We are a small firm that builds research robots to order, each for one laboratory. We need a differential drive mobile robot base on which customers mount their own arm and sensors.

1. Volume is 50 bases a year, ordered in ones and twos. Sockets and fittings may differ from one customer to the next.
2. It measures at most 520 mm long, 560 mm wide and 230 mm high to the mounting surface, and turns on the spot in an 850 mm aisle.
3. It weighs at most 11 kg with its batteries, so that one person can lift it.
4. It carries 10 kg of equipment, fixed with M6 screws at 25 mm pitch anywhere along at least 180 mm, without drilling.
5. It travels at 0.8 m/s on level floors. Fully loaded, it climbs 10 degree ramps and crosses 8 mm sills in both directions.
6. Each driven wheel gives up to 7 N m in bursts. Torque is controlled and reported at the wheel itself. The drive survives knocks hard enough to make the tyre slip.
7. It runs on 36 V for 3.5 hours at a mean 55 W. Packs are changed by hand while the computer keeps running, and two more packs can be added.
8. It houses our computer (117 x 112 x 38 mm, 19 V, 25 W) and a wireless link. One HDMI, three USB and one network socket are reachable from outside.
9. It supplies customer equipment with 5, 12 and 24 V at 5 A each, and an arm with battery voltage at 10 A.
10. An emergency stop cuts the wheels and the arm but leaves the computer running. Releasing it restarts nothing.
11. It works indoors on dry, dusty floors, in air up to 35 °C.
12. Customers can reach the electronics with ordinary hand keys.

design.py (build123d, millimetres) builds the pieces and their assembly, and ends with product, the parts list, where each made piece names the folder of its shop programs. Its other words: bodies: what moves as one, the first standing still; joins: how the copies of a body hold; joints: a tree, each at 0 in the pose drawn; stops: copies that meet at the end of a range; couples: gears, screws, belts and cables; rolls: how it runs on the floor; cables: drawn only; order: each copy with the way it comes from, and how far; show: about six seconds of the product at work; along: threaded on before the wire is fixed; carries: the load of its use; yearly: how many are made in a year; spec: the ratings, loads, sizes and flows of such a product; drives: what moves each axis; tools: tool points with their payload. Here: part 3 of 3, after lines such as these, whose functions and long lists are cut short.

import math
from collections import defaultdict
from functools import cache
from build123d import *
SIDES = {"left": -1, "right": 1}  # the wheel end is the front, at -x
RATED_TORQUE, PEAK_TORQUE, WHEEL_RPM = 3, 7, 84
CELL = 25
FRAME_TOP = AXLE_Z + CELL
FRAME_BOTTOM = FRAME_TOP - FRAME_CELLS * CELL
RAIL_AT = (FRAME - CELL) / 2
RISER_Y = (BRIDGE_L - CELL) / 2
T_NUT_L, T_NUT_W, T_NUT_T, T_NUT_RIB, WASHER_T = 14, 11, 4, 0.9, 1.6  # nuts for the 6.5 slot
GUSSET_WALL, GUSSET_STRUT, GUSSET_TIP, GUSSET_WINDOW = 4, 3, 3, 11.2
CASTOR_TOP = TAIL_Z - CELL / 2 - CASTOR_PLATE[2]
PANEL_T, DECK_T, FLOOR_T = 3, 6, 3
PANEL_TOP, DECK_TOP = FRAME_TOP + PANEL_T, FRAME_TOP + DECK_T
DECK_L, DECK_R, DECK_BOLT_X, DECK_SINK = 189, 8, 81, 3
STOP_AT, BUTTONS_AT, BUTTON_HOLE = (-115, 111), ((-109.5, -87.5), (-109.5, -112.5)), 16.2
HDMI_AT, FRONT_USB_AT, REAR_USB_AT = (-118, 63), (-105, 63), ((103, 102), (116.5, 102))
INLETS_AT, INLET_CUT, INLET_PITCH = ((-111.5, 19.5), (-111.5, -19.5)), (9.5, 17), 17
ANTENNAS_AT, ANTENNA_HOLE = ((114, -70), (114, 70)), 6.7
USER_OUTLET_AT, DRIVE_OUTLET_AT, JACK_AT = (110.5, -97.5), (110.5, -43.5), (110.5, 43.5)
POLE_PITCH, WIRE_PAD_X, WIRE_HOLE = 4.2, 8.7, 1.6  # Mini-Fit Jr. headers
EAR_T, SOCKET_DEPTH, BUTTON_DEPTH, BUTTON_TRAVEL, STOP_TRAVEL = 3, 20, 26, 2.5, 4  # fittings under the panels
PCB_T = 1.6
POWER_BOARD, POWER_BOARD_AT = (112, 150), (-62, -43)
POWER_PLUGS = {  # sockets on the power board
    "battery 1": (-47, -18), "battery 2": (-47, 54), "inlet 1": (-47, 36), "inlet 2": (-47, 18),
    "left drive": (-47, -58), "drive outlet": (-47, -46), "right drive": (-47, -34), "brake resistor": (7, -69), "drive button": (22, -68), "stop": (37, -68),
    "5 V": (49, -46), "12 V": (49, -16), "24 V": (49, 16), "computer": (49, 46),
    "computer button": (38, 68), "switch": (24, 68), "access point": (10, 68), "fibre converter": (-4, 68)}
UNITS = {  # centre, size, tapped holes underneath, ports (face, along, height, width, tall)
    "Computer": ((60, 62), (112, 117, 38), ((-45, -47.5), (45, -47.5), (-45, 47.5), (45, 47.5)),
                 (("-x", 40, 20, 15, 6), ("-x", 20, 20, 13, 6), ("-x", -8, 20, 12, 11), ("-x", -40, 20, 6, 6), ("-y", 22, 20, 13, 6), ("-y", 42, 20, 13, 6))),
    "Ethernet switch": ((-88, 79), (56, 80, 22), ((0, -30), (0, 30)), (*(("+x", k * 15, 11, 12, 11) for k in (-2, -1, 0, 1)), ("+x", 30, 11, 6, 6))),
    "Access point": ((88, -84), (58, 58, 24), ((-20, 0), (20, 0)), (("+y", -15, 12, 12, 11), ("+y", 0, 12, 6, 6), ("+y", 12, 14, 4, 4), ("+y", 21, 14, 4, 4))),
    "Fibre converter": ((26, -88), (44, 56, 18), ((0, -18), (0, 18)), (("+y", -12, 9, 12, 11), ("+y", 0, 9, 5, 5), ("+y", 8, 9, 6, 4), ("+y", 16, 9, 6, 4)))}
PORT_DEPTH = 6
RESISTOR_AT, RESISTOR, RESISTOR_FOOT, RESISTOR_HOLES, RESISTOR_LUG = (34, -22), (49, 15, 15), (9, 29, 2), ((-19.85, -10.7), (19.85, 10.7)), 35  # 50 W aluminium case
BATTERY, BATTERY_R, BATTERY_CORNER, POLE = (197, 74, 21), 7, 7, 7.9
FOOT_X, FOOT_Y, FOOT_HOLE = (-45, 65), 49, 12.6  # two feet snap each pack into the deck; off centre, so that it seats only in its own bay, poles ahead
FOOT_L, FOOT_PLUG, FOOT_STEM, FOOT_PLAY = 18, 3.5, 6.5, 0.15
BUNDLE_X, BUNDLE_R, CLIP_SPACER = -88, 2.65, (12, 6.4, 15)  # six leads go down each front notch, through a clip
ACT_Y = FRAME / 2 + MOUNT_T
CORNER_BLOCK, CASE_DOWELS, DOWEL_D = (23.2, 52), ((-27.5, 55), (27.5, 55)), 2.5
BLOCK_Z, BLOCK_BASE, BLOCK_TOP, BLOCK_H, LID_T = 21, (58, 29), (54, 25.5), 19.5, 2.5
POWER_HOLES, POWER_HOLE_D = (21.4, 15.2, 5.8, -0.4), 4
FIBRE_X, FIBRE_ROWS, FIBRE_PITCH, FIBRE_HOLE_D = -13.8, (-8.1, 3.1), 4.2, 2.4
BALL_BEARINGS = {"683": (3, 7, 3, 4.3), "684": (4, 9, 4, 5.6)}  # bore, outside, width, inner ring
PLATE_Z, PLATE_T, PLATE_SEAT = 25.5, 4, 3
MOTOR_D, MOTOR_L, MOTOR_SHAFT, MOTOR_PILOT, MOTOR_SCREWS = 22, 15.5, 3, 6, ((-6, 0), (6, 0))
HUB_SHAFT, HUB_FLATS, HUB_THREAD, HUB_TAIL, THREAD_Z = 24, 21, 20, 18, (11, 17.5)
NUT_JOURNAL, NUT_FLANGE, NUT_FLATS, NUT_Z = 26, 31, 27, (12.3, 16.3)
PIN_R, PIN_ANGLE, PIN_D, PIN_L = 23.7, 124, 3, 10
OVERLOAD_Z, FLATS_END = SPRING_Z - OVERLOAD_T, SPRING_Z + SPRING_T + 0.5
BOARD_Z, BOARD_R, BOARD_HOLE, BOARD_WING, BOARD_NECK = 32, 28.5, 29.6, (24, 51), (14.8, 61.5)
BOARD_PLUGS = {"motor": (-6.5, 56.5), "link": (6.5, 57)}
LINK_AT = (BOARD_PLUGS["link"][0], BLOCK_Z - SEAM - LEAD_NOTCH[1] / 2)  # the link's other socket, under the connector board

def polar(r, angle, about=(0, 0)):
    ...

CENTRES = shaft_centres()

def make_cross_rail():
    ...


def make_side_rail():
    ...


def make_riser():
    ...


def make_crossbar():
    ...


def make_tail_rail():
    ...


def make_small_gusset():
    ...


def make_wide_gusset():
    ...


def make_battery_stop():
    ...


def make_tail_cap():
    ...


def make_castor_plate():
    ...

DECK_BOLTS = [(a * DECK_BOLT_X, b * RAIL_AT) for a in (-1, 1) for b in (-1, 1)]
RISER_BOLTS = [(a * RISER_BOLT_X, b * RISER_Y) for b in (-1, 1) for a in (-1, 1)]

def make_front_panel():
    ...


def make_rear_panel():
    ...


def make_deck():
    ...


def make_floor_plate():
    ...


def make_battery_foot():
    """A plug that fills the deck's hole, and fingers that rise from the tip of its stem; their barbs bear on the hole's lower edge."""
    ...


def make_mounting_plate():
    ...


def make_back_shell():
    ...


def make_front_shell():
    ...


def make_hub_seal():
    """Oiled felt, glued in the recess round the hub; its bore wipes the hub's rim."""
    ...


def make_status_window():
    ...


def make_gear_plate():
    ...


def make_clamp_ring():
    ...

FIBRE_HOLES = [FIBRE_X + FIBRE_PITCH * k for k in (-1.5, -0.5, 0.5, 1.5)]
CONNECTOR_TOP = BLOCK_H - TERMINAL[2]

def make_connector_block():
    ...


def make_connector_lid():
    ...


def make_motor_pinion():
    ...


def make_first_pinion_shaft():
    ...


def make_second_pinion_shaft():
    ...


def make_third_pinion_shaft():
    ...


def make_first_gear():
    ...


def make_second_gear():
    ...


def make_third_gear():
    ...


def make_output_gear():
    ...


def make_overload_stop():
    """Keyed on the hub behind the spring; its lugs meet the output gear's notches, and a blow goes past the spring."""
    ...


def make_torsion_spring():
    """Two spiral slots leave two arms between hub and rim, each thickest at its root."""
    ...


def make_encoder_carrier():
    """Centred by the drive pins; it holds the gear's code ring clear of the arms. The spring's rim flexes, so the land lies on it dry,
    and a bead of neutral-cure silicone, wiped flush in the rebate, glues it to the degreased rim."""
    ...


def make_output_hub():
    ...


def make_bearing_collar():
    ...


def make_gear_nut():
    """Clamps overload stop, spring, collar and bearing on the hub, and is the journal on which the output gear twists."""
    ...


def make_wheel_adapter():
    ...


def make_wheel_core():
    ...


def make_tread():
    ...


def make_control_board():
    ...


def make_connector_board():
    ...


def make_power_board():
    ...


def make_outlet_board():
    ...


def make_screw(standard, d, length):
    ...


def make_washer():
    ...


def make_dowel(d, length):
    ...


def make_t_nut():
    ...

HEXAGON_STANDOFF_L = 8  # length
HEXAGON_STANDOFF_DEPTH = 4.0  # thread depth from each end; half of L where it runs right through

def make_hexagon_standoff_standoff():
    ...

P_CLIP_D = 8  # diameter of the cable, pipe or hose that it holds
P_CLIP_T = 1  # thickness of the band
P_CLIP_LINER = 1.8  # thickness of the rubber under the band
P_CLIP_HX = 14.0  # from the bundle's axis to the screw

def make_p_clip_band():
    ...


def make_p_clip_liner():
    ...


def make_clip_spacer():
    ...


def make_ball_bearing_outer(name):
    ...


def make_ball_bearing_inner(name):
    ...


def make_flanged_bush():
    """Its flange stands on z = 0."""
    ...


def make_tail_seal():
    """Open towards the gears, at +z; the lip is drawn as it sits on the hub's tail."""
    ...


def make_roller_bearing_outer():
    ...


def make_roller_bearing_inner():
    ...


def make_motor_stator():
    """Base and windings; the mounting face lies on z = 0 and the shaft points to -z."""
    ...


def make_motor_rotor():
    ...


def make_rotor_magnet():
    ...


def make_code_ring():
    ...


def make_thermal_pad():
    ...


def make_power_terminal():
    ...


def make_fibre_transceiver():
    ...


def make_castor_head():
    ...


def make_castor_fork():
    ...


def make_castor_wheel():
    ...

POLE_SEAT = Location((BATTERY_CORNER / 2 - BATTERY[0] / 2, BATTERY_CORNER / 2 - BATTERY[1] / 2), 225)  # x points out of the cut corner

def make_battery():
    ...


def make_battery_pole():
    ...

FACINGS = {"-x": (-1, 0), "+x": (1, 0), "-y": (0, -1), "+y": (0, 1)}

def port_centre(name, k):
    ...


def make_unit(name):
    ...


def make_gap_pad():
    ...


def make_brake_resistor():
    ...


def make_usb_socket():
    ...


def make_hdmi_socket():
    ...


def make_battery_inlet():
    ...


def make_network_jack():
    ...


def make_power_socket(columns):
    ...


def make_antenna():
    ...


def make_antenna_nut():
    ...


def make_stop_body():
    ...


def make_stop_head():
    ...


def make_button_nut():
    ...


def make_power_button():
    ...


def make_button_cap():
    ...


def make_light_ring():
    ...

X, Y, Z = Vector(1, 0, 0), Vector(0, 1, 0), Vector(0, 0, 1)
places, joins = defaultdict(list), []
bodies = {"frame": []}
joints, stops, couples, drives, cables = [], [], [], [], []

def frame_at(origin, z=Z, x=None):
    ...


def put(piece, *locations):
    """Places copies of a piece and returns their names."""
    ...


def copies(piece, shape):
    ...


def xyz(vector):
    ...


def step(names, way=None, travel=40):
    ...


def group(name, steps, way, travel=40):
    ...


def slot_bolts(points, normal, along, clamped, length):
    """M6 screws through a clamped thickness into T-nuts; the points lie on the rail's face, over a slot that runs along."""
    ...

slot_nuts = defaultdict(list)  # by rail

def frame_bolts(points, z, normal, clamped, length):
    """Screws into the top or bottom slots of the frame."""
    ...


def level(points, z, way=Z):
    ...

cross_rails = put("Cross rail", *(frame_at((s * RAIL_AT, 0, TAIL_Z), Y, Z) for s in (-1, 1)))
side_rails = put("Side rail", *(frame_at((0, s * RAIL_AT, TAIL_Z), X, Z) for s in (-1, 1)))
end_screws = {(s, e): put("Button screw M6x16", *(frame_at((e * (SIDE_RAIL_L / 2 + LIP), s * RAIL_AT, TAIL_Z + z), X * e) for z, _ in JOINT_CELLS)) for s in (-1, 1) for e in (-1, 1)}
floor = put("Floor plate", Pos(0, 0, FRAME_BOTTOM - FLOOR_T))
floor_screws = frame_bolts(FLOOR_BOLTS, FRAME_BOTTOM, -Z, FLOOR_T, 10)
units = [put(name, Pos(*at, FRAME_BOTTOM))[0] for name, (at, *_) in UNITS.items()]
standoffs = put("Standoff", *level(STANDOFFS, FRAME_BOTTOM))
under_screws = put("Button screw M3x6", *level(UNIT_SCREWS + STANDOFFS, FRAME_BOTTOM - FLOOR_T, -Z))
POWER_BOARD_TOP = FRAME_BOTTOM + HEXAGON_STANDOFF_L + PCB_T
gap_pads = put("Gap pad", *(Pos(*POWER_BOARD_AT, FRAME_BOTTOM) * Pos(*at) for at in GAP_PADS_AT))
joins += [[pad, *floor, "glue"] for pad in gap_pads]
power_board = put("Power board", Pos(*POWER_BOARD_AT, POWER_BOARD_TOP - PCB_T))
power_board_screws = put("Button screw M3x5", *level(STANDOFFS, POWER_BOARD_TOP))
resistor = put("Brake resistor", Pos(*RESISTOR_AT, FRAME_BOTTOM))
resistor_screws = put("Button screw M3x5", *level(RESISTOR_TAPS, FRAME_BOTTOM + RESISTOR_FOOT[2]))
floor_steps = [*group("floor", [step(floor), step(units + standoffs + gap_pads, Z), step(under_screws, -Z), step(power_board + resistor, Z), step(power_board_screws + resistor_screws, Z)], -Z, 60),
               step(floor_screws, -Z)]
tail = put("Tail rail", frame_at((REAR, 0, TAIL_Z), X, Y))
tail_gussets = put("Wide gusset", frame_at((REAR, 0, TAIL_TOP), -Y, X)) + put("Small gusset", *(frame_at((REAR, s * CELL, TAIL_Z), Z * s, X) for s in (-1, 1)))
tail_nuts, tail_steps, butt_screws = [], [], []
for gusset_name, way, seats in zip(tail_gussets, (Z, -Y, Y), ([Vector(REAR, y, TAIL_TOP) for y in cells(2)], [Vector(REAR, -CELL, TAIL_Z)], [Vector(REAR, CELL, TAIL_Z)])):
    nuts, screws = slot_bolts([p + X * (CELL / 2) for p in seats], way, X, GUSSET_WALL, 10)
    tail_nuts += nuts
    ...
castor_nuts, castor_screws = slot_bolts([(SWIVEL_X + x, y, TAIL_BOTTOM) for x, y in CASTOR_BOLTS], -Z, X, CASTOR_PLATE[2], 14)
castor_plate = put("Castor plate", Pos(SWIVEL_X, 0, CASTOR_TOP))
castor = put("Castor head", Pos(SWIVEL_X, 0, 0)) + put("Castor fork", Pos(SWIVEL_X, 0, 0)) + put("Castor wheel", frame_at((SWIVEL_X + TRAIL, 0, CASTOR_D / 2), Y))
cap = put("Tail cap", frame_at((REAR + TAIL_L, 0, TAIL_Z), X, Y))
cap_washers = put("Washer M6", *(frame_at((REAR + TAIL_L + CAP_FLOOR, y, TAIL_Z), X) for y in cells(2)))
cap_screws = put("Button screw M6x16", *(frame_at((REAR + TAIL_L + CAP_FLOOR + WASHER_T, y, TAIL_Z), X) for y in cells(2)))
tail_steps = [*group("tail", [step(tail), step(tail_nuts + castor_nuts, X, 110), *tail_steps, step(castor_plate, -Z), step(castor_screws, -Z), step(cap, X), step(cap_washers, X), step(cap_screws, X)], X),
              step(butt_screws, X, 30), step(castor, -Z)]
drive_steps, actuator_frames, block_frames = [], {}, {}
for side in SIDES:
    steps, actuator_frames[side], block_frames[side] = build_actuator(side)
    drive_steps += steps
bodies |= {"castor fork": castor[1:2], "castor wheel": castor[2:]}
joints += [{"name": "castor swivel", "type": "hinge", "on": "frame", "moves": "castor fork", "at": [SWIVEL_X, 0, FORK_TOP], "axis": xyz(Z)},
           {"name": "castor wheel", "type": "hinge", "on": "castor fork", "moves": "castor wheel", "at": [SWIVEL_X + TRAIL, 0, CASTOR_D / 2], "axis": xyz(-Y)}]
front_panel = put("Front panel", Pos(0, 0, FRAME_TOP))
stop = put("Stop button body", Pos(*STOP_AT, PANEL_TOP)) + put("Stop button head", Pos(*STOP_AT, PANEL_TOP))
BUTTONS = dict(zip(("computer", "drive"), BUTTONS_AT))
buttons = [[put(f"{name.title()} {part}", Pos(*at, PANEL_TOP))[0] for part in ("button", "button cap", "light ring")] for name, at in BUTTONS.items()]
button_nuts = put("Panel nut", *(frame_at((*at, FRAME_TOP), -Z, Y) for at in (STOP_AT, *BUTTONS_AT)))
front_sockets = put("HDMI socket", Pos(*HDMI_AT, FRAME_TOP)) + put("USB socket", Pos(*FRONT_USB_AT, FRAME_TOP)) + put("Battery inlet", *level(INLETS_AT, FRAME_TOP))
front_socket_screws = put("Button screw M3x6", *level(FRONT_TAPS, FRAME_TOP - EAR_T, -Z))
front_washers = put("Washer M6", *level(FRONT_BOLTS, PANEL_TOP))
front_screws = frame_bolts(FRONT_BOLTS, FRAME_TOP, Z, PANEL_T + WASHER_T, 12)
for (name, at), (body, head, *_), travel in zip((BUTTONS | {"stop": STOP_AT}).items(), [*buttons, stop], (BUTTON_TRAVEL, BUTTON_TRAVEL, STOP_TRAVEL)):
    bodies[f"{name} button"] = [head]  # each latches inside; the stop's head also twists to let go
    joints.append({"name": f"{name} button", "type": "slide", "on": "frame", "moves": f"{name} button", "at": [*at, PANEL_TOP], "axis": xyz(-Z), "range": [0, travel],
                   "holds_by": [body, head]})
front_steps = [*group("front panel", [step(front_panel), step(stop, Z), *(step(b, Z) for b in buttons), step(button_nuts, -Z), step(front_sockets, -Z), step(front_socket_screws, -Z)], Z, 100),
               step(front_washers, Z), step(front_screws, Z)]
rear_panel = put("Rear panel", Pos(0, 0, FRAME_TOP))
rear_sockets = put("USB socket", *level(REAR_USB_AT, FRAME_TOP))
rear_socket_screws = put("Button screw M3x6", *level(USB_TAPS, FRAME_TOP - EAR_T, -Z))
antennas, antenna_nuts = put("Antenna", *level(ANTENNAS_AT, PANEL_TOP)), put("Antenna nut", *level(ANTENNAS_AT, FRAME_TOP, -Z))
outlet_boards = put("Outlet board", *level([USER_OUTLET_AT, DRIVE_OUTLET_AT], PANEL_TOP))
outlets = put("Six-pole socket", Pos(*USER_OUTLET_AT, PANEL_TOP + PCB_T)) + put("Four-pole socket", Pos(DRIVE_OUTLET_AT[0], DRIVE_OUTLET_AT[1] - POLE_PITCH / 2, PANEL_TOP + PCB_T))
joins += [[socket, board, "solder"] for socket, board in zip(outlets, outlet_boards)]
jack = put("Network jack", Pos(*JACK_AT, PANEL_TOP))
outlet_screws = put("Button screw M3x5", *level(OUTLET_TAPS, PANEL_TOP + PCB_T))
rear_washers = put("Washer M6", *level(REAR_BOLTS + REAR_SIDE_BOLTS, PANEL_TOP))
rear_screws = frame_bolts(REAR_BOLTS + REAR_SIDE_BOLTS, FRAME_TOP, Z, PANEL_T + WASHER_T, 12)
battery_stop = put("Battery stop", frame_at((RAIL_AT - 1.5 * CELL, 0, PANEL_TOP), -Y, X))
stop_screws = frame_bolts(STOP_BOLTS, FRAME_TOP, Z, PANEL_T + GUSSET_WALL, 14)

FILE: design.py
rear_steps = [*group("rear panel", [step(rear_panel), step(rear_sockets, -Z), step(rear_socket_screws, -Z), step(antennas, Z), step(antenna_nuts, -Z),
                                    *(s for k, pair in enumerate(zip(outlet_boards, outlets), 1) for s in group(f"outlet {k}", [step([pair[0]]), step([pair[1]], Z)], Z)),
                                    step(jack, Z), step(outlet_screws, Z)], Z, 100), step(rear_washers, Z), step(rear_screws, Z), step(battery_stop, Z), step(stop_screws, Z)]

# Deck, bridge and batteries
RISER_TOP = DECK_TOP + 2 * CELL
deck = put("Deck", Pos(0, 0, FRAME_TOP))
deck_screws = frame_bolts(DECK_BOLTS, FRAME_TOP, Z, DECK_T - DECK_SINK, 10)
risers = put("Riser", *(frame_at((0, s * RISER_Y, DECK_TOP + CELL), X, Z) for s in (-1, 1)))
riser_nuts, riser_screws = slot_bolts([(x, y, DECK_TOP) for x, y in RISER_BOLTS], -Z, X, DECK_T + WASHER_T, 14)
riser_washers = put("Washer M6", *level(RISER_BOLTS, FRAME_TOP, -Z))
crossbar = put("Crossbar", frame_at((0, 0, RISER_TOP + CELL / 2), Y, X))
foot_nuts, foot_screws, bar_nuts, bar_steps = [], [], [], []
for e in (-1, 1):
    seats = [Vector(e * CELL, s * RISER_Y, RISER_TOP) for s in (-1, 1)]
    pair = put("Small gusset", *(frame_at(p, Y * -e, X * e) for p in seats))
    nuts, screws = slot_bolts([p + X * (e * CELL / 2) for p in seats], Z, X, GUSSET_WALL, 10)
    foot_nuts, foot_screws = foot_nuts + nuts, foot_screws + screws
    nuts, screws = slot_bolts([p + Z * (CELL / 2) for p in seats], X * e, Y, GUSSET_WALL, 10)
    bar_nuts, bar_steps = bar_nuts + nuts, bar_steps + [step(pair, X * e), step(screws, X * e)]
deck_steps = [*group("deck", [step(deck), step(risers, Z), step(riser_nuts + foot_nuts, X, 110), step(riser_washers, -Z), step(riser_screws, -Z),
                              *group("crossbar", [step(crossbar), step(bar_nuts, Y, 210), *bar_steps], Z), step(foot_screws, Z)], Z, 100), step(deck_screws, Z)]
battery_steps, battery_frames = [], {}
for side, s in SIDES.items():
    battery_frames[side] = Location((0, s * BATTERY[1] / 2, DECK_TOP + BATTERY[2] / 2), (90 + 90 * s, 0, 0))
    pack = put("Battery", battery_frames[side])
    poles = [put(f"Battery {pole} pole", battery_frames[side] * POLE_SEAT * Pos(0, 0, k * POLE / 2))[0] for pole, k in (("plus", 1), ("minus", -1))]
    feet = put("Battery foot", *(Pos(x, s * FOOT_Y, DECK_TOP) for x in FOOT_X))
    joins += [join for foot in feet for join in ([foot, *pack, "glue"], [foot, *deck, "snap"])]
    battery_steps += [{"group": f"{side} battery", "steps": [step(pack + poles), step(feet, -Z)]},
                      {"put": [f"@{side} battery"], "path": [xyz(Z * (FOOT_L + 5)), xyz(X * -260)]}]  # in from the front, over the screw heads

# Strain relief under the front notches
CLIP_Y, CLIP_Z, CLIP_LEGS = RAIL_AT - CELL / 2 - CLIP_SPACER[2], FRAME_TOP - CELL / 2, 2 * P_CLIP_T + 0.2
BUNDLE_Y = CLIP_Y - P_CLIP_T - P_CLIP_LINER - P_CLIP_D / 2
clip_steps = []
for s in SIDES.values():
    inward, seat = Y * -s, Vector(BUNDLE_X + P_CLIP_HX, s * (RAIL_AT - CELL / 2), CLIP_Z)
    clip = [put(f"P-clip {part}", frame_at((BUNDLE_X, s * CLIP_Y, CLIP_Z), inward, X))[0] for part in ("band", "liner")]
    spacer, washer = put("Clip spacer", frame_at(seat, inward)), put("Washer M6", frame_at(seat + inward * (CLIP_SPACER[2] + CLIP_LEGS), inward))
    nut, screw = slot_bolts([seat], inward, X, CLIP_SPACER[2] + CLIP_LEGS + WASHER_T, 25)
    slot_nuts["side", s] += nut
    clip_steps += [step(names, inward) for names in (spacer, clip, washer, screw)]

frame_steps = [step(cross_rails[:1]), step(slot_nuts["cross", -1], Y, 310)]
for rail, s in zip(side_rails, (-1, 1)):
    frame_steps += group(f"side rail {rail[-1]}", [step([rail]), step(slot_nuts["side", s], X, 260), *(step(end_screws[s, e], X * e) for e in (-1, 1))], Y * s)
frame_steps += group("rear rail", [step(cross_rails[1:]), step(slot_nuts["cross", 1], Y, 310)], Y, 310)

# ================================================================ wiring
# 36 V bus, 42 V with full packs: up to four packs of 3.4 Ah, 10 A each; "battery" and "inlet" leads (2 mm2) reach the power board, each through a 15 A fuse and three diodes side by side.
#   The packs are charged off the robot. The computer button is the main switch: it enables all four converters, which also stop under 30 V. Without them the drive rail is dead.
# 36 V drive rail, 25 A: from the bus through two 80 V transistor switches in series. Each hangs on a closed contact of its own in the stop button (four "stop" leads, in the only five-way plug), and either cuts the rail.
#   The first ramps the rail up in 0.1 s, and is held by relay K1, which only a fresh press of the drive button pulls in: freeing the stop restarts nothing.
#   Brake resistor, 15 ohms ("brake resistor" leads): chopped across the rail from 45 V, 135 W at most, for the 20 W of a descent of 10 degrees.
#   It also lies across the dead rail, where the motors feed it through the bridges' diodes: a stop brakes with 4.8 N m a wheel, and that slope gives 0.35 m/s. No holding brakes, no fans.
#   Left and right actuator, 1.3 A and 3 A peak each: a 5 A blade fuse and "drive" leads (1 mm2) to the terminal on the connector board.
#   A link lead of 20 wires joins that board to the control board: four for each pole of the supply, and the transceivers' signals and 3.3 V.
#   Each motor: three phase leads from the control board's bridge, 1.2 A and 2.7 A peak, commutated from standstill by the angle sensor over its shaft's magnet.
#   That sensor, both encoders' readers, the inertial sensor and the lamp are on the control board, on its own 5 V and 3.3 V.
#   Four-pole outlet for an arm: a 15 A blade fuse and "drive outlet" leads (1 mm2), with two leads and two contacts to each pole.
# 5 V, 12 V and 24 V, 5 A each: current-limited step-down converters to the six-pole outlet.
# 19 V, 4 A: a fourth converter, with 3.5 A for the computer.
# The base's own 12 V, 1 A: a short-circuit-proof regulator module on the 19 V, to the switch, the access point, the fibre converter and the stop circuit.
# Each lit button has two more leads for its lamp, through a resistor: the blue one shows the drive rail itself, the white one 19 V.
# Data: computer, access point, network jack and fibre converter to the switch; a pair of multi-core plastic fibres (100BASE-FX) to a transceiver on each connector board.
# All leads are plugged through the open top, and the clips are shut round them, before the deck goes on; the ends that stand up through its notches then go into the lids and the packs.
RED, BLACK, GREY, BLUE = "#b02020 plastic", "black rubber", "grey plastic", "#2a5db0 plastic"


def cable(d, finish, *corners):
    """A cable along straight runs, with bends of four diameters where the runs are long enough."""
    points = [Vector(p) for p in corners]
    ways = [(b - a).normalized() for a, b in zip(points, points[1:])]
    runs = [(b - a).length for a, b in zip(points, points[1:])]
    wanted = [0, *(4 * d * math.tan(math.radians(a.get_angle(b)) / 2) for a, b in zip(ways, ways[1:])), 0]
    share = [min(1, 0.95 * run / (wanted[k] + wanted[k + 1] or 1)) for k, run in enumerate(runs)]
    through = [(points[0], ways[0])]
    for k in range(1, len(runs)):
        reach = wanted[k] * min(share[k - 1], share[k])
        through += [(points[k] - ways[k - 1] * reach, ways[k - 1]), (points[k] + ways[k] * reach, ways[k])]
    through.append((points[-1], ways[-1]))
    cables.append({"d": d, "finish": finish, "through": [["frame", xyz(p), xyz(way)] for p, way in through]})


def plug(name, pole=0):
    """Where a lead meets the power board: the middle of its plug, or one of its two poles."""
    u, v = POWER_PLUGS[name]
    across = Y if abs(u) > 45 else X
    return Vector(POWER_BOARD_AT[0] + u, POWER_BOARD_AT[1] + v, POWER_BOARD_TOP) + across * (pole * 2.3)


def at_height(point, z):
    return Vector(Vector(point).X, Vector(point).Y, z)


def port(name, k, out=20):
    """A point in front of a unit's port, and the port's floor."""
    mouth, way = Vector(*UNITS[name][0], FRAME_BOTTOM) + Vector(port_centre(name, k)), Vector(FACINGS[UNITS[name][3][k][0]])
    return mouth + way * out, mouth - way * PORT_DEPTH


def drop(d, finish, start, z, end):
    """From a fitting under the panels, across at one height, and down to a board."""
    cable(d, finish, start, at_height(start, z), at_height(end, z), end)


POLES, TAB_Z = ((1, RED), (-1, BLACK)), PANEL_TOP - BUTTON_DEPTH - 5
for side, s in SIDES.items():
    inside = lambda x, y, z: (actuator_frames[side] * Pos(x, y, z)).position
    lid = lambda x, y, z=BLOCK_H: (block_frames[side] * Pos(x, y, z)).position
    bundle = lambda k, z: Vector(BUNDLE_X, s * BUNDLE_Y, z) + Vector(polar(BUNDLE_R, s * (150 - 60 * k)))
    leads = []  # from the lid: where it starts, its colour, and its way under the clip
    for k, (pole, finish) in enumerate(POLES):
        end = plug(f"{side} drive", pole)
        leads.append((lid(POWER_HOLES[k], 0, BLOCK_H - 6), finish, [at_height(end, 82 + 6 * s - 1.5 * pole), end]))
        ahead, end = (p + X * (1.3 * pole) for p in port("Fibre converter", 2 + (s > 0), 16))
        leads.append((lid(FIBRE_HOLES[2 + k], FIBRE_ROWS[1], BLOCK_H - 6), BLACK, [at_height(ahead, 94 + 1.3 * pole), ahead, end]))
    for k, (start, finish, way) in enumerate(sorted(leads, key=lambda lead: lead[0].X)):  # down the actuator's back, and along the deck
        layer, top = 2.4 * (k == 3), lid(0, 0).Z + LID_T + 9.5
        back, low = s * (ACT_Y - 2.5 - layer), DECK_TOP + 3.5 + layer
        cable(2.2, finish, start, at_height(start, top), (start.X, back, top), (bundle(k, 0).X, back, low), bundle(k, low), bundle(k, 95), *way)
    for k, (pole, finish) in enumerate(POLES):
        start, ahead = ((battery_frames[side] * POLE_SEAT * Pos(out, 0, pole * POLE / 2)).position for out in (0, 9))
        place, end = 4 + (start.Z < DECK_TOP + BATTERY[2] / 2), plug("battery 1" if s < 0 else "battery 2", pole)
        cable(2.6, finish, start, ahead, bundle(place, start.Z), bundle(place, 94), at_height(end, 89 - 2 * place), end)
        start, end = (INLETS_AT[0][0], s * INLETS_AT[0][1] + pole * POLE / 2, FRAME_TOP - SOCKET_DEPTH), plug(f"inlet {1 if s > 0 else 2}", pole)
        cable(2.6, finish, start, at_height(start, 98), at_height(end, 82), end)
    for k, finish in enumerate((GREY, GREY, GREY, BLACK, RED), -2):  # the link lead, its wires in fours
        x, y = BOARD_PLUGS["link"][0] + 2 * k, BOARD_PLUGS["link"][1]
        cable(1.6, finish, lid(x, LINK_AT[1], CONNECTOR_TOP - PCB_T), inside(x, y, BLOCK_Z - LINK_AT[1]), inside(x, y, BOARD_Z))
    for phase in (-1, 0, 1):
        x, y = BOARD_PLUGS["motor"]
        start = polar(MOTOR_D / 2 - 1, 55 + 8 * phase, CENTRES[0])
        cable(1, (RED, BLACK, BLUE)[phase], inside(*start, PLATE_Z - 2), inside(x - 1.5 * phase, y, PLATE_Z - 2), inside(x - 1.5 * phase, y, BOARD_Z))

for pole, finish in POLES:
    for row in (0, 1):  # two leads to each pole
        drop(2, finish, (DRIVE_OUTLET_AT[0] + pole * WIRE_PAD_X, DRIVE_OUTLET_AT[1] - POLE_PITCH * row, PANEL_TOP), 104, plug("drive outlet", pole * (row + 0.5)))
    for k, rail in enumerate(("5 V", "12 V", "24 V")):
        drop(2, finish, (USER_OUTLET_AT[0] + pole * WIRE_PAD_X, USER_OUTLET_AT[1] + (k - 1) * POLE_PITCH, PANEL_TOP), 92 + 3 * k, plug(rail, pole))
    drop(1.5, finish, (STOP_AT[0] + 4 * pole, STOP_AT[1], TAB_Z), 88, plug("stop", pole / 2 - 1.5))
    drop(1.5, finish, (STOP_AT[0], STOP_AT[1] - 4 * pole, TAB_Z), 90, plug("stop", 1.5 - pole / 2))  # its second contact
    lug, end = Vector(RESISTOR_AT[0] + pole * RESISTOR_LUG, RESISTOR_AT[1], FRAME_BOTTOM + RESISTOR[2] / 2), plug("brake resistor", pole)
    cable(1.8, finish, lug, lug + X * (7 * pole), at_height(lug + X * (7 * pole), 86), at_height(end, 86), end)
    for (name, at), z in zip(BUTTONS.items(), (84, 80)):
        drop(1.5, finish, (at[0] + 4 * pole, at[1], TAB_Z), z, plug(f"{name} button", pole / 2 - 1))
        drop(1.5, finish, (at[0], at[1] - 4 * pole, TAB_Z), z + 2, plug(f"{name} button", 1 - pole / 2))  # its lamp
    for name, unit_name, k, z in (("computer", "Computer", 3, 96), ("switch", "Ethernet switch", 4, 80), ("access point", "Access point", 1, 99), ("fibre converter", "Fibre converter", 1, 90)):
        start, way = plug(name, pole / 2), (Y if UNITS[unit_name][3][k][0][1] == "x" else X) * pole
        ahead, end = (p + way for p in port(unit_name, k, 9 if k == 3 else 14))
        runs = [at_height(start, ahead.Z + 6), ahead - X * 4] if k == 3 else [at_height(start, z), at_height(ahead, z), ahead]
        cable(1.6, finish, start, *runs, end)
for at, k, z in ((HDMI_AT, 0, 93), (FRONT_USB_AT, 1, 88)):
    ahead, end = port("Computer", k, 16)
    cable(3.5, BLACK, (*at, FRAME_TOP - SOCKET_DEPTH), (*at, z), (-50, ahead.Y, z), ahead, end)
for at, k in zip(REAR_USB_AT, (4, 5)):
    ahead, end = port("Computer", k, 18)
    cable(3, BLACK, (*at, FRAME_TOP - SOCKET_DEPTH), (*at, 94), at_height(ahead, 97), ahead, end)
cable(3.5, BLUE, *port("Computer", 2, 12)[::-1], *port("Ethernet switch", 1, 14))
for name, k, z in (("Fibre converter", 0, 104), ("Access point", 2, 109)):
    (near, start), (ahead, end) = port(name, 0, 16), port("Ethernet switch", k, 16)
    cable(3.5, BLUE, start, near, at_height(near, z), at_height(ahead, z), ahead, end)
ahead, end = port("Ethernet switch", 3, 16)
cable(3.5, BLUE, (*JACK_AT, FRAME_TOP - SOCKET_DEPTH), (*JACK_AT, 94), at_height(ahead, 100), ahead, end)
for at, k in zip(ANTENNAS_AT, (3, 2)):
    ahead, end = port("Access point", k, 12)
    cable(1.8, BLACK, (*at, PANEL_TOP - 12), (*at, 100), at_height(ahead, 88), ahead, end)

if __name__ == "__main__":
    assembly = Compound(children=[
        *copies("Cross rail", make_cross_rail()),  # Cross rail
        *copies("Side rail", make_side_rail()),  # Side rail
        *copies("Riser", make_riser()),  # Riser
        *copies("Crossbar", make_crossbar()),  # Crossbar
        *copies("Tail rail", make_tail_rail()),  # Tail rail
        *copies("Small gusset", make_small_gusset()),  # Small gusset
        *copies("Wide gusset", make_wide_gusset()),  # Wide gusset
        *copies("Battery stop", make_battery_stop()),  # Battery stop
        *copies("Tail cap", make_tail_cap()),  # Tail cap
        *copies("Castor plate", make_castor_plate()),  # Castor plate
        *copies("Front panel", make_front_panel()),  # Front panel
        *copies("Rear panel", make_rear_panel()),  # Rear panel
        *copies("Deck", make_deck()),  # Deck
        *copies("Floor plate", make_floor_plate()),  # Floor plate
        *copies("Mounting plate", make_mounting_plate()),  # Mounting plate
        *copies("Back shell", make_back_shell()),  # Back shell
        *copies("Front shell", make_front_shell()),  # Front shell
        *copies("Status window", make_status_window()),  # Status window
        *copies("Gear plate", make_gear_plate()),  # Gear plate
        *copies("Clamp ring", make_clamp_ring()),  # Clamp ring
        *copies("Connector block", make_connector_block()),  # Connector block
        *copies("Connector lid", make_connector_lid()),  # Connector lid
        *copies("Motor pinion", make_motor_pinion()),  # Motor pinion
        *copies("First pinion shaft", make_first_pinion_shaft()),  # First pinion shaft
        *copies("Second pinion shaft", make_second_pinion_shaft()),  # Second pinion shaft
        *copies("Third pinion shaft", make_third_pinion_shaft()),  # Third pinion shaft
        *copies("First gear", make_first_gear()),  # First gear
        *copies("Second gear", make_second_gear()),  # Second gear
        *copies("Third gear", make_third_gear()),  # Third gear
        *copies("Output gear", make_output_gear()),  # Output gear
        *copies("Torsion spring", make_torsion_spring()),  # Torsion spring
        *copies("Output hub", make_output_hub()),  # Output hub
        *copies("Bearing collar", make_bearing_collar()),  # Bearing collar
        *copies("Gear nut", make_gear_nut()),  # Gear nut
        *copies("Wheel adapter", make_wheel_adapter()),  # Wheel adapter
        *copies("Overload stop", make_overload_stop()),  # Overload stop
        *copies("Encoder carrier", make_encoder_carrier()),  # Encoder carrier
        *copies("Control board", make_control_board()),  # Control board
        *copies("Power board", make_power_board()),  # Power board
        *copies("Outlet board", make_outlet_board()),  # Outlet board
        *copies("Connector board", make_connector_board()),  # Connector board
        *copies("Hub seal", make_hub_seal()),  # Hub seal
        *copies("Battery foot", make_battery_foot()),  # Battery foot
        *copies("Wheel core", make_wheel_core()),  # Wheel core
        *copies("Tread", make_tread()),  # Tread
        *copies("T-nut", make_t_nut()),  # T-nut
        *copies("Washer M6", make_washer()),  # Washer M6
        *copies("Standoff", make_hexagon_standoff_standoff()),  # Standoff
        *copies("P-clip band", make_p_clip_band()),  # P-clip band
        *copies("P-clip liner", make_p_clip_liner()),  # P-clip liner
        *copies("Clip spacer", make_clip_spacer()),  # Clip spacer
        *copies("Dowel 2.5x8", make_dowel(DOWEL_D, 8)),  # Dowel 2.5x8
        *copies("Dowel 3x10", make_dowel(PIN_D, PIN_L)),  # Dowel 3x10
        *copies("Output bearing outer ring", make_roller_bearing_outer()),  # Output bearing outer ring
        *copies("Output bearing inner ring", make_roller_bearing_inner()),  # Output bearing inner ring
        *copies("Bearing 683 outer ring", make_ball_bearing_outer("683")),  # Bearing 683 outer ring
        *copies("Bearing 683 inner ring", make_ball_bearing_inner("683")),  # Bearing 683 inner ring
        *copies("Bearing 684 outer ring", make_ball_bearing_outer("684")),  # Bearing 684 outer ring
        *copies("Bearing 684 inner ring", make_ball_bearing_inner("684")),  # Bearing 684 inner ring
        *copies("Flanged bush", make_flanged_bush()),  # Flanged bush
        *copies("Tail seal", make_tail_seal()),  # Tail seal
        *copies("Motor stator", make_motor_stator()),  # Motor stator
        *copies("Motor rotor", make_motor_rotor()),  # Motor rotor
        *copies("Rotor magnet", make_rotor_magnet()),  # Rotor magnet
        *copies("Output encoder ring", make_code_ring()),  # Output encoder ring
        *copies("Gear encoder ring", make_code_ring()),  # Gear encoder ring
        *copies("Thermal pad", make_thermal_pad()),  # Thermal pad
        *copies("Power terminal", make_power_terminal()),  # Power terminal
        *copies("Fibre transceiver", make_fibre_transceiver()),  # Fibre transceiver
        *copies("Castor head", make_castor_head()),  # Castor head
        *copies("Castor fork", make_castor_fork()),  # Castor fork
        *copies("Castor wheel", make_castor_wheel()),  # Castor wheel
        *copies("Battery", make_battery()),  # Battery
        *copies("Battery plus pole", make_battery_pole()),  # Battery plus pole
        *copies("Battery minus pole", make_battery_pole()),  # Battery minus pole
        *copies("Brake resistor", make_brake_resistor()),  # Brake resistor
        *copies("Gap pad", make_gap_pad()),  # Gap pad
        *copies("Computer", make_unit("Computer")),  # Computer
        *copies("Ethernet switch", make_unit("Ethernet switch")),  # Ethernet switch
        *copies("Access point", make_unit("Access point")),  # Access point
        *copies("Fibre converter", make_unit("Fibre converter")),  # Fibre converter
        *copies("USB socket", make_usb_socket()),  # USB socket
        *copies("HDMI socket", make_hdmi_socket()),  # HDMI socket
        *copies("Battery inlet", make_battery_inlet()),  # Battery inlet
        *copies("Network jack", make_network_jack()),  # Network jack
        *copies("Six-pole socket", make_power_socket(3)),  # Six-pole socket
        *copies("Four-pole socket", make_power_socket(2)),  # Four-pole socket
        *copies("Antenna", make_antenna()),  # Antenna
        *copies("Antenna nut", make_antenna_nut()),  # Antenna nut
        *copies("Stop button body", make_stop_body()),  # Stop button body
        *copies("Stop button head", make_stop_head()),  # Stop button head
        *copies("Panel nut", make_button_nut()),  # Panel nut
        *copies("Computer button", make_power_button()),  # Computer button
        *copies("Drive button", make_power_button()),  # Drive button
        *copies("Computer button cap", make_button_cap()),  # Computer button cap
        *copies("Drive button cap", make_button_cap()),  # Drive button cap
        *copies("Computer light ring", make_light_ring()),  # Computer light ring
        *copies("Drive light ring", make_light_ring()),  # Drive light ring
        *copies("Button screw M6x10", make_screw("ISO7380", 6, 10)),  # Button screw M6x10
        *copies("Button screw M6x12", make_screw("ISO7380", 6, 12)),  # Button screw M6x12
        *copies("Button screw M6x14", make_screw("ISO7380", 6, 14)),  # Button screw M6x14
        *copies("Button screw M6x16", make_screw("ISO7380", 6, 16)),  # Button screw M6x16
        *copies("Button screw M6x25", make_screw("ISO7380", 6, 25)),  # Button screw M6x25
        *copies("Button screw M5x10", make_screw("ISO7380", 5, 10)),  # Button screw M5x10
        *copies("Button screw M3x6", make_screw("ISO7380", 3, 6)),  # Button screw M3x6
        *copies("Button screw M3x5", make_screw("ISO7380", 3, 5)),  # Button screw M3x5
        *copies("Cap screw M5x45", make_screw("ISO4762", 5, 45)),  # Cap screw M5x45
        *copies("Cap screw M2.5x8", make_screw("ISO4762", 2.5, 8)),  # Cap screw M2.5x8
        *copies("Cap screw M2.5x12", make_screw("ISO4762", 2.5, 12)),  # Cap screw M2.5x12
        *copies("Cap screw M2.5x16", make_screw("ISO4762", 2.5, 16)),  # Cap screw M2.5x16
        *copies("Countersunk screw M5x14", make_screw("ISO10642", 5, 14)),  # Countersunk screw M5x14
        *copies("Countersunk screw M2x6", make_screw("ISO10642", 2, 6)),  # Countersunk screw M2x6
        *copies("Pan screw M2x5", make_screw("ISO7045", 2, 5)),  # Pan screw M2x5
        *copies("Tapping screw 2.2x6.5", make_screw("TAPPING", 2.2, 6.5)),  # Tapping screw 2.2x6.5
    ])

EXTRUSION, ALUMINIUM, STRONG_ALUMINIUM = "aluminium 6063-T6", "aluminium 6061-T6", "aluminium 7075-T6"
PINION_STEEL, GEAR_STEEL = "case-hardening steel 16MnCr5", "alloy steel 42CrMo4"
DARK, CLEAR_ANODISED, ORANGE = "#46474b anodised", "#c9ccd2 anodised", "#d9700f anodised"
MADE = {  # material, finish
    "Cross rail": (EXTRUSION, DARK),
    "Side rail": (EXTRUSION, DARK),
    "Riser": (EXTRUSION, CLEAR_ANODISED),
    "Crossbar": (EXTRUSION, CLEAR_ANODISED),
    "Tail rail": (EXTRUSION, CLEAR_ANODISED),
    "Small gusset": (EXTRUSION, CLEAR_ANODISED),
    "Wide gusset": (EXTRUSION, CLEAR_ANODISED),
    "Battery stop": (EXTRUSION, CLEAR_ANODISED),
    "Tail cap": ("PA12", "#e07414 plastic"),
    "Castor plate": ("mild steel S235", "zinc steel"),
    "Front panel": ("aluminium 5052-H32", "#56585d paint"),
    "Rear panel": ("aluminium 5052-H32", "#56585d paint"),
    "Deck": ("acetal (POM)", "#56585d plastic"),
    "Floor plate": ("aluminium 5052-H32", "#56585d paint"),
    "Mounting plate": (ALUMINIUM, "grey anodised"),
    "Back shell": (ALUMINIUM, ORANGE),
    "Front shell": (ALUMINIUM, ORANGE),
    "Status window": ("acrylic", "#3a2a22 plastic"),
    "Gear plate": (ALUMINIUM, "aluminium"),
    "Clamp ring": (ALUMINIUM, "aluminium"),
    "Connector block": ("PA12", "#dcdcdc plastic"),
    "Connector lid": ("PA12", "white plastic"),
    "Motor pinion": ("brass C360", "brass"),
    "First pinion shaft": (PINION_STEEL, "steel"),
    "Second pinion shaft": (PINION_STEEL, "steel"),
    "Third pinion shaft": (PINION_STEEL, "steel"),
    "First gear": (GEAR_STEEL, "steel"),
    "Second gear": (GEAR_STEEL, "steel"),
    "Third gear": (GEAR_STEEL, "steel"),
    "Output gear": (GEAR_STEEL, "steel"),
    "Torsion spring": ("spring steel", "steel"),
    "Output hub": (STRONG_ALUMINIUM, "aluminium"),
    "Bearing collar": (GEAR_STEEL, "steel"),
    "Gear nut": ("phosphor bronze", "bronze"),
    "Wheel adapter": (STRONG_ALUMINIUM, "grey anodised"),
    "Overload stop": (GEAR_STEEL, "steel"),
    "Encoder carrier": (ALUMINIUM, "aluminium"),
    "Control board": ("FR4", "#1f7a2e plastic"),
    "Power board": ("FR4", "#1f7a2e plastic"),
    "Outlet board": ("FR4", "#3c3c3c plastic"),
    "Connector board": ("FR4", "#1f7a2e plastic"),
    "Hub seal": ("felt", "#4a4a4a felt"),
    "Battery foot": ("PA12", "black plastic"),
}
STANDARDS = {"Button": "ISO7380", "Cap": "ISO4762", "Countersunk": "ISO10642", "Pan": "ISO7045", "Tapping": "TAPPING"}
BLACK_SCREWS = ("Cap screw M5x45", "Button screw M6x12")


def thread(d, pitch, start, end, at=(0, 0), male=False):
    return {"male": male, "d": d, "pitch": pitch, "from": [*at, start], "to": [*at, end]}


def bought(name, material, finish, grams, *threads):
    return {"bought": name, "material": material, "finish": finish, "grams": grams} | ({"threads": list(threads)} if threads else {})


def unit(name, sold_as, finish, grams):
    return bought(sold_as, "aluminium and electronics", finish, grams, *(thread(3, 0.5, 0, 5, at) for at in UNITS[name][2]))


ROLLERS = "crossed roller bearing 40 x 51 x 5, thin section, 2 kN"
MOTOR = "brushless outrunner motor 1808, wound to order for 20500 rpm under load at 30 V, 16 mN m and 37 mN m peak, shaft 3, out at both ends"
WHEEL = "robot wheel 8 inch (203 x 23), six spokes, rubber tread, bore 28.6, six holes on 47.6, 55 kg"
CODE = "magnetic nonius code ring 44 x 29 x 1.5, tracks of 32 and 31 pole pairs, on steel"
CASTOR = "swivel castor 51 x 18, rubber tread, stem M8 x 15, 40 kg"
PACK = "lithium-ion battery pack 36 V 3.4 Ah 122 Wh 10 A, with protection board and thermistor"
P_CLIP = "P-clip 8 mm, band 15 wide, rubber-lined steel, M6"
STOP = "emergency stop button 16 mm, 26 mm head, twist release, 2 NC"
BUTTON = "panel push button 16 mm, latching, flush, 3 A, lit 12 V, "
pieces = {name: {"folder": name.lower().replace(" ", "_"), "material": material, "finish": finish} for name, (material, finish) in MADE.items()}
pieces["Output hub"]["threads"] = [thread(HUB_THREAD, 1, *THREAD_Z, male=True)]
pieces["Gear nut"]["threads"] = [thread(HUB_THREAD, 1, NUT_Z[0], OVERLOAD_Z)]
pieces |= {name: {"bought": f"{STANDARDS[name.split()[0]]} {name.split()[-1]}", "finish": "blackened steel" if name in BLACK_SCREWS else "stainless steel"} for name in places if " screw " in name}
pieces |= {f"Bearing {name} {ring_} ring": {"bought": f"BEARING {name}"} for name in BALL_BEARINGS for ring_ in ("outer", "inner")}
pieces |= {
    "Washer M6": {"bought": "ISO7089 M6"},
    "Wheel core": bought(WHEEL, "PA6-GF30", "#3e4045 plastic", 162),
    "Tread": bought(WHEEL, "rubber", "#a4a5a8 rubber", 162),
    "P-clip band": bought(P_CLIP, "zinc steel", "zinc steel", 8.6),
    "P-clip liner": bought(P_CLIP, "rubber", "black rubber", 1.3) | {"flexible": True},
    "Clip spacer": bought("round spacer 12 x 6.4 x 15, aluminium", "aluminium", "aluminium", 3.3),
    "Dowel 2.5x8": {"bought": "ISO2338 2.5x8"},
    "Dowel 3x10": {"bought": "ISO2338 3x10"},
    "T-nut": bought("T-slot nut for 25 mm profile, slot 6.5, M6, slide-in, steel", "mild steel", "zinc steel", 3.9, thread(6, 1, T_NUT_RIB, -T_NUT_T)),
    "Standoff": bought("hexagon standoff M3 x 8, female-female, 5.5 across flats, brass", "brass", "brass", 1.41, *(thread(3, 0.5, end, HEXAGON_STANDOFF_DEPTH) for end in (0, HEXAGON_STANDOFF_L))),
    "Output bearing outer ring": bought(ROLLERS, "bearing steel", "ground steel", 12),
    "Output bearing inner ring": bought(ROLLERS, "bearing steel", "ground steel", 11),
    "Motor stator": bought(MOTOR, "copper on silicon steel", "copper", 15, *(thread(2, 0.4, 0, -3, at) for at in MOTOR_SCREWS)),
    "Motor rotor": bought(MOTOR, "aluminium and steel", "grey anodised", 10),
    "Rotor magnet": bought("disc magnet 5 x 2.5, magnetised across", "neodymium", "nickel", 0.4),
    "Output encoder ring": bought(CODE, "ferrite on steel", "#303030 plastic", 6.5),
    "Gear encoder ring": bought(CODE, "ferrite on steel", "#303030 plastic", 6.5),
    "Flanged bush": bought("flanged sintered bush 5 x 9 x 5, flange 13 x 2", "sintered bronze SINT-A50, oil-soaked", "bronze", 2.36),
    "Tail seal": bought("rotary shaft seal 18 x 24 x 3, single lip, nbr", "rubber", "black rubber", 1.1),
    "Brake resistor": bought("wirewound resistor in an aluminium case, 15 ohms, 50 W", "aluminium and ceramic", "#c9a13b anodised", 32),
    "Thermal pad": bought("thermal pad 9 x 8 x 1, self-adhesive, 3 W/mK", "silicone", "#8fb0d0 rubber", 0.2),
    "Gap pad": bought("thermal pad 100 x 20 x 9, very soft, insulating, self-adhesive, 3 W/mK", "silicone", "#8fb0d0 rubber", 52),
    "Power terminal": bought("push-in board terminal, 4 poles, top entry, 60 V 10 A", "pa6", "#5a5ad0 plastic", 4),
    "Fibre transceiver": bought("plastic optical fibre transceiver, 100BASE-FX, 3.3 V, plugless, 8 pins", "pa6", "#5a5ad0 plastic", 2),
    "Castor head": bought(CASTOR, "zinc steel", "zinc steel", 40, thread(8, 1.25, CASTOR_TOP, CASTOR_TOP + 15, male=True)),
    "Castor fork": bought(CASTOR, "zinc steel", "zinc steel", 90),
    "Castor wheel": bought(CASTOR, "rubber", "black rubber", 42),
    "Battery": bought(PACK, "lithium-ion cells in a case", "#8e9095 plastic", 596),
    "Battery plus pole": bought(PACK, "pc", "red plastic", 2),
    "Battery minus pole": bought(PACK, "pc", "black plastic", 2),
    "Computer": unit("Computer", "mini computer 117 x 112 x 38, 19 V 25 W", "#2c2c30 paint", 480),
    "Ethernet switch": unit("Ethernet switch", "Ethernet switch, 4 ports, 12 V 2 W", "#2f4468 paint", 120),
    "Access point": unit("Access point", "wireless access point, 2 aerial ports, 12 V 3 W", "#d8d8d8 plastic", 50),
    "Fibre converter": unit("Fibre converter", "media converter, Ethernet to 2 plastic fibre ports, 12 V 1.5 W", "#505050 paint", 40),
    "USB socket": bought("USB 3 type A panel socket on a lead", "pvc", "#b9bcc2 plastic", 14),
    "HDMI socket": bought("HDMI panel socket on a lead", "pvc", "#e2e2e2 plastic", 18),
    "Battery inlet": bought("two-pole power connector 30 A in a panel holder", "pc", "#9a9ca0 plastic", 10),
    "Network jack": bought("RJ45 panel jack with flange plate", "zinc", "nickel", 16),
    "Six-pole socket": bought("board connector 2 x 3, pitch 4.2, 9 A", "pa6", "#d9d9d4 plastic", 2.5),
    "Four-pole socket": bought("board connector 2 x 2, pitch 4.2, high-current contacts, 13 A", "pa6", "#d9d9d4 plastic", 1.7),
    "Antenna": bought("rod antenna 2.4 GHz on an SMA bulkhead", "tpe and brass", "#262626 plastic", 10, thread(6.35, 0.706, -12, 0, male=True)),
    "Antenna nut": bought("SMA nut 1/4-36, 8 across flats", "brass", "brass", 0.4, thread(6.35, 0.706, 0, 2)),
    "Stop button body": bought(STOP, "pa6", "#d8d41c plastic", 10, thread(16, 1, -10, 0, male=True)),
    "Stop button head": bought(STOP, "pa6", "#c0282e plastic", 6),
    "Panel nut": bought("panel nut M16 x 1, 18 across flats", "nickel brass", "nickel", 2.4, thread(16, 1, 0, 3)),
    "Computer button": bought(BUTTON + "white", "stainless steel 304", "stainless steel", 15, thread(16, 1, -15, 0, male=True)),
    "Computer button cap": bought(BUTTON + "white", "stainless steel 304", "stainless steel", 1.3),
    "Computer light ring": bought(BUTTON + "white", "pc", "white plastic", 0.1),
    "Drive button": bought(BUTTON + "blue", "stainless steel 304", "stainless steel", 15, thread(16, 1, -15, 0, male=True)),
    "Drive button cap": bought(BUTTON + "blue", "stainless steel 304", "stainless steel", 1.3),
    "Drive light ring": bought(BUTTON + "blue", "pc", "#2020c0 plastic", 0.1),
}

product = {
    "name": "Differential drive mobile robot base",
    "yearly": 50,
    "pieces": pieces,
    "bodies": bodies,
    "joins": joins,
    "joints": joints,
    "stops": stops,
    "couples": couples,
    "drives": drives,
    "tools": [{"on": crossbar[0], "at": [0, 0, RISER_TOP + CELL], "payload_kg": 10}],
    "carries": [{"on": crossbar, "newtons": 100}],
    "rolls": {"along": xyz(-X), "wheels": [["left wheel", "Tread-1"], ["right wheel", "Tread-2"], ["castor wheel", castor[2]]]},
    "cables": cables,
    "order": frame_steps + floor_steps + tail_steps + drive_steps + rear_steps + front_steps + clip_steps + deck_steps + battery_steps,
    "show": [{"move": {"computer button": BUTTON_TRAVEL, "drive button": BUTTON_TRAVEL}, "seconds": 0.4}, {"move": {"roll": 700}, "seconds": 2.3},
             {"move": {"roll": 620, "castor swivel": 180}, "seconds": 0.8}, {"move": {"roll": 0}, "seconds": 2.1}, {"move": {"stop button": STOP_TRAVEL}, "seconds": 0.4}],
    "spec": {"size": [470, 508, 205], "grams": 8800,
             "volts": 36, "watts": 55, "run_hours": 3.5, "loads": [{"joint": f"{side} wheel", "newton_metres": PEAK_TORQUE} for side in SIDES]},
}
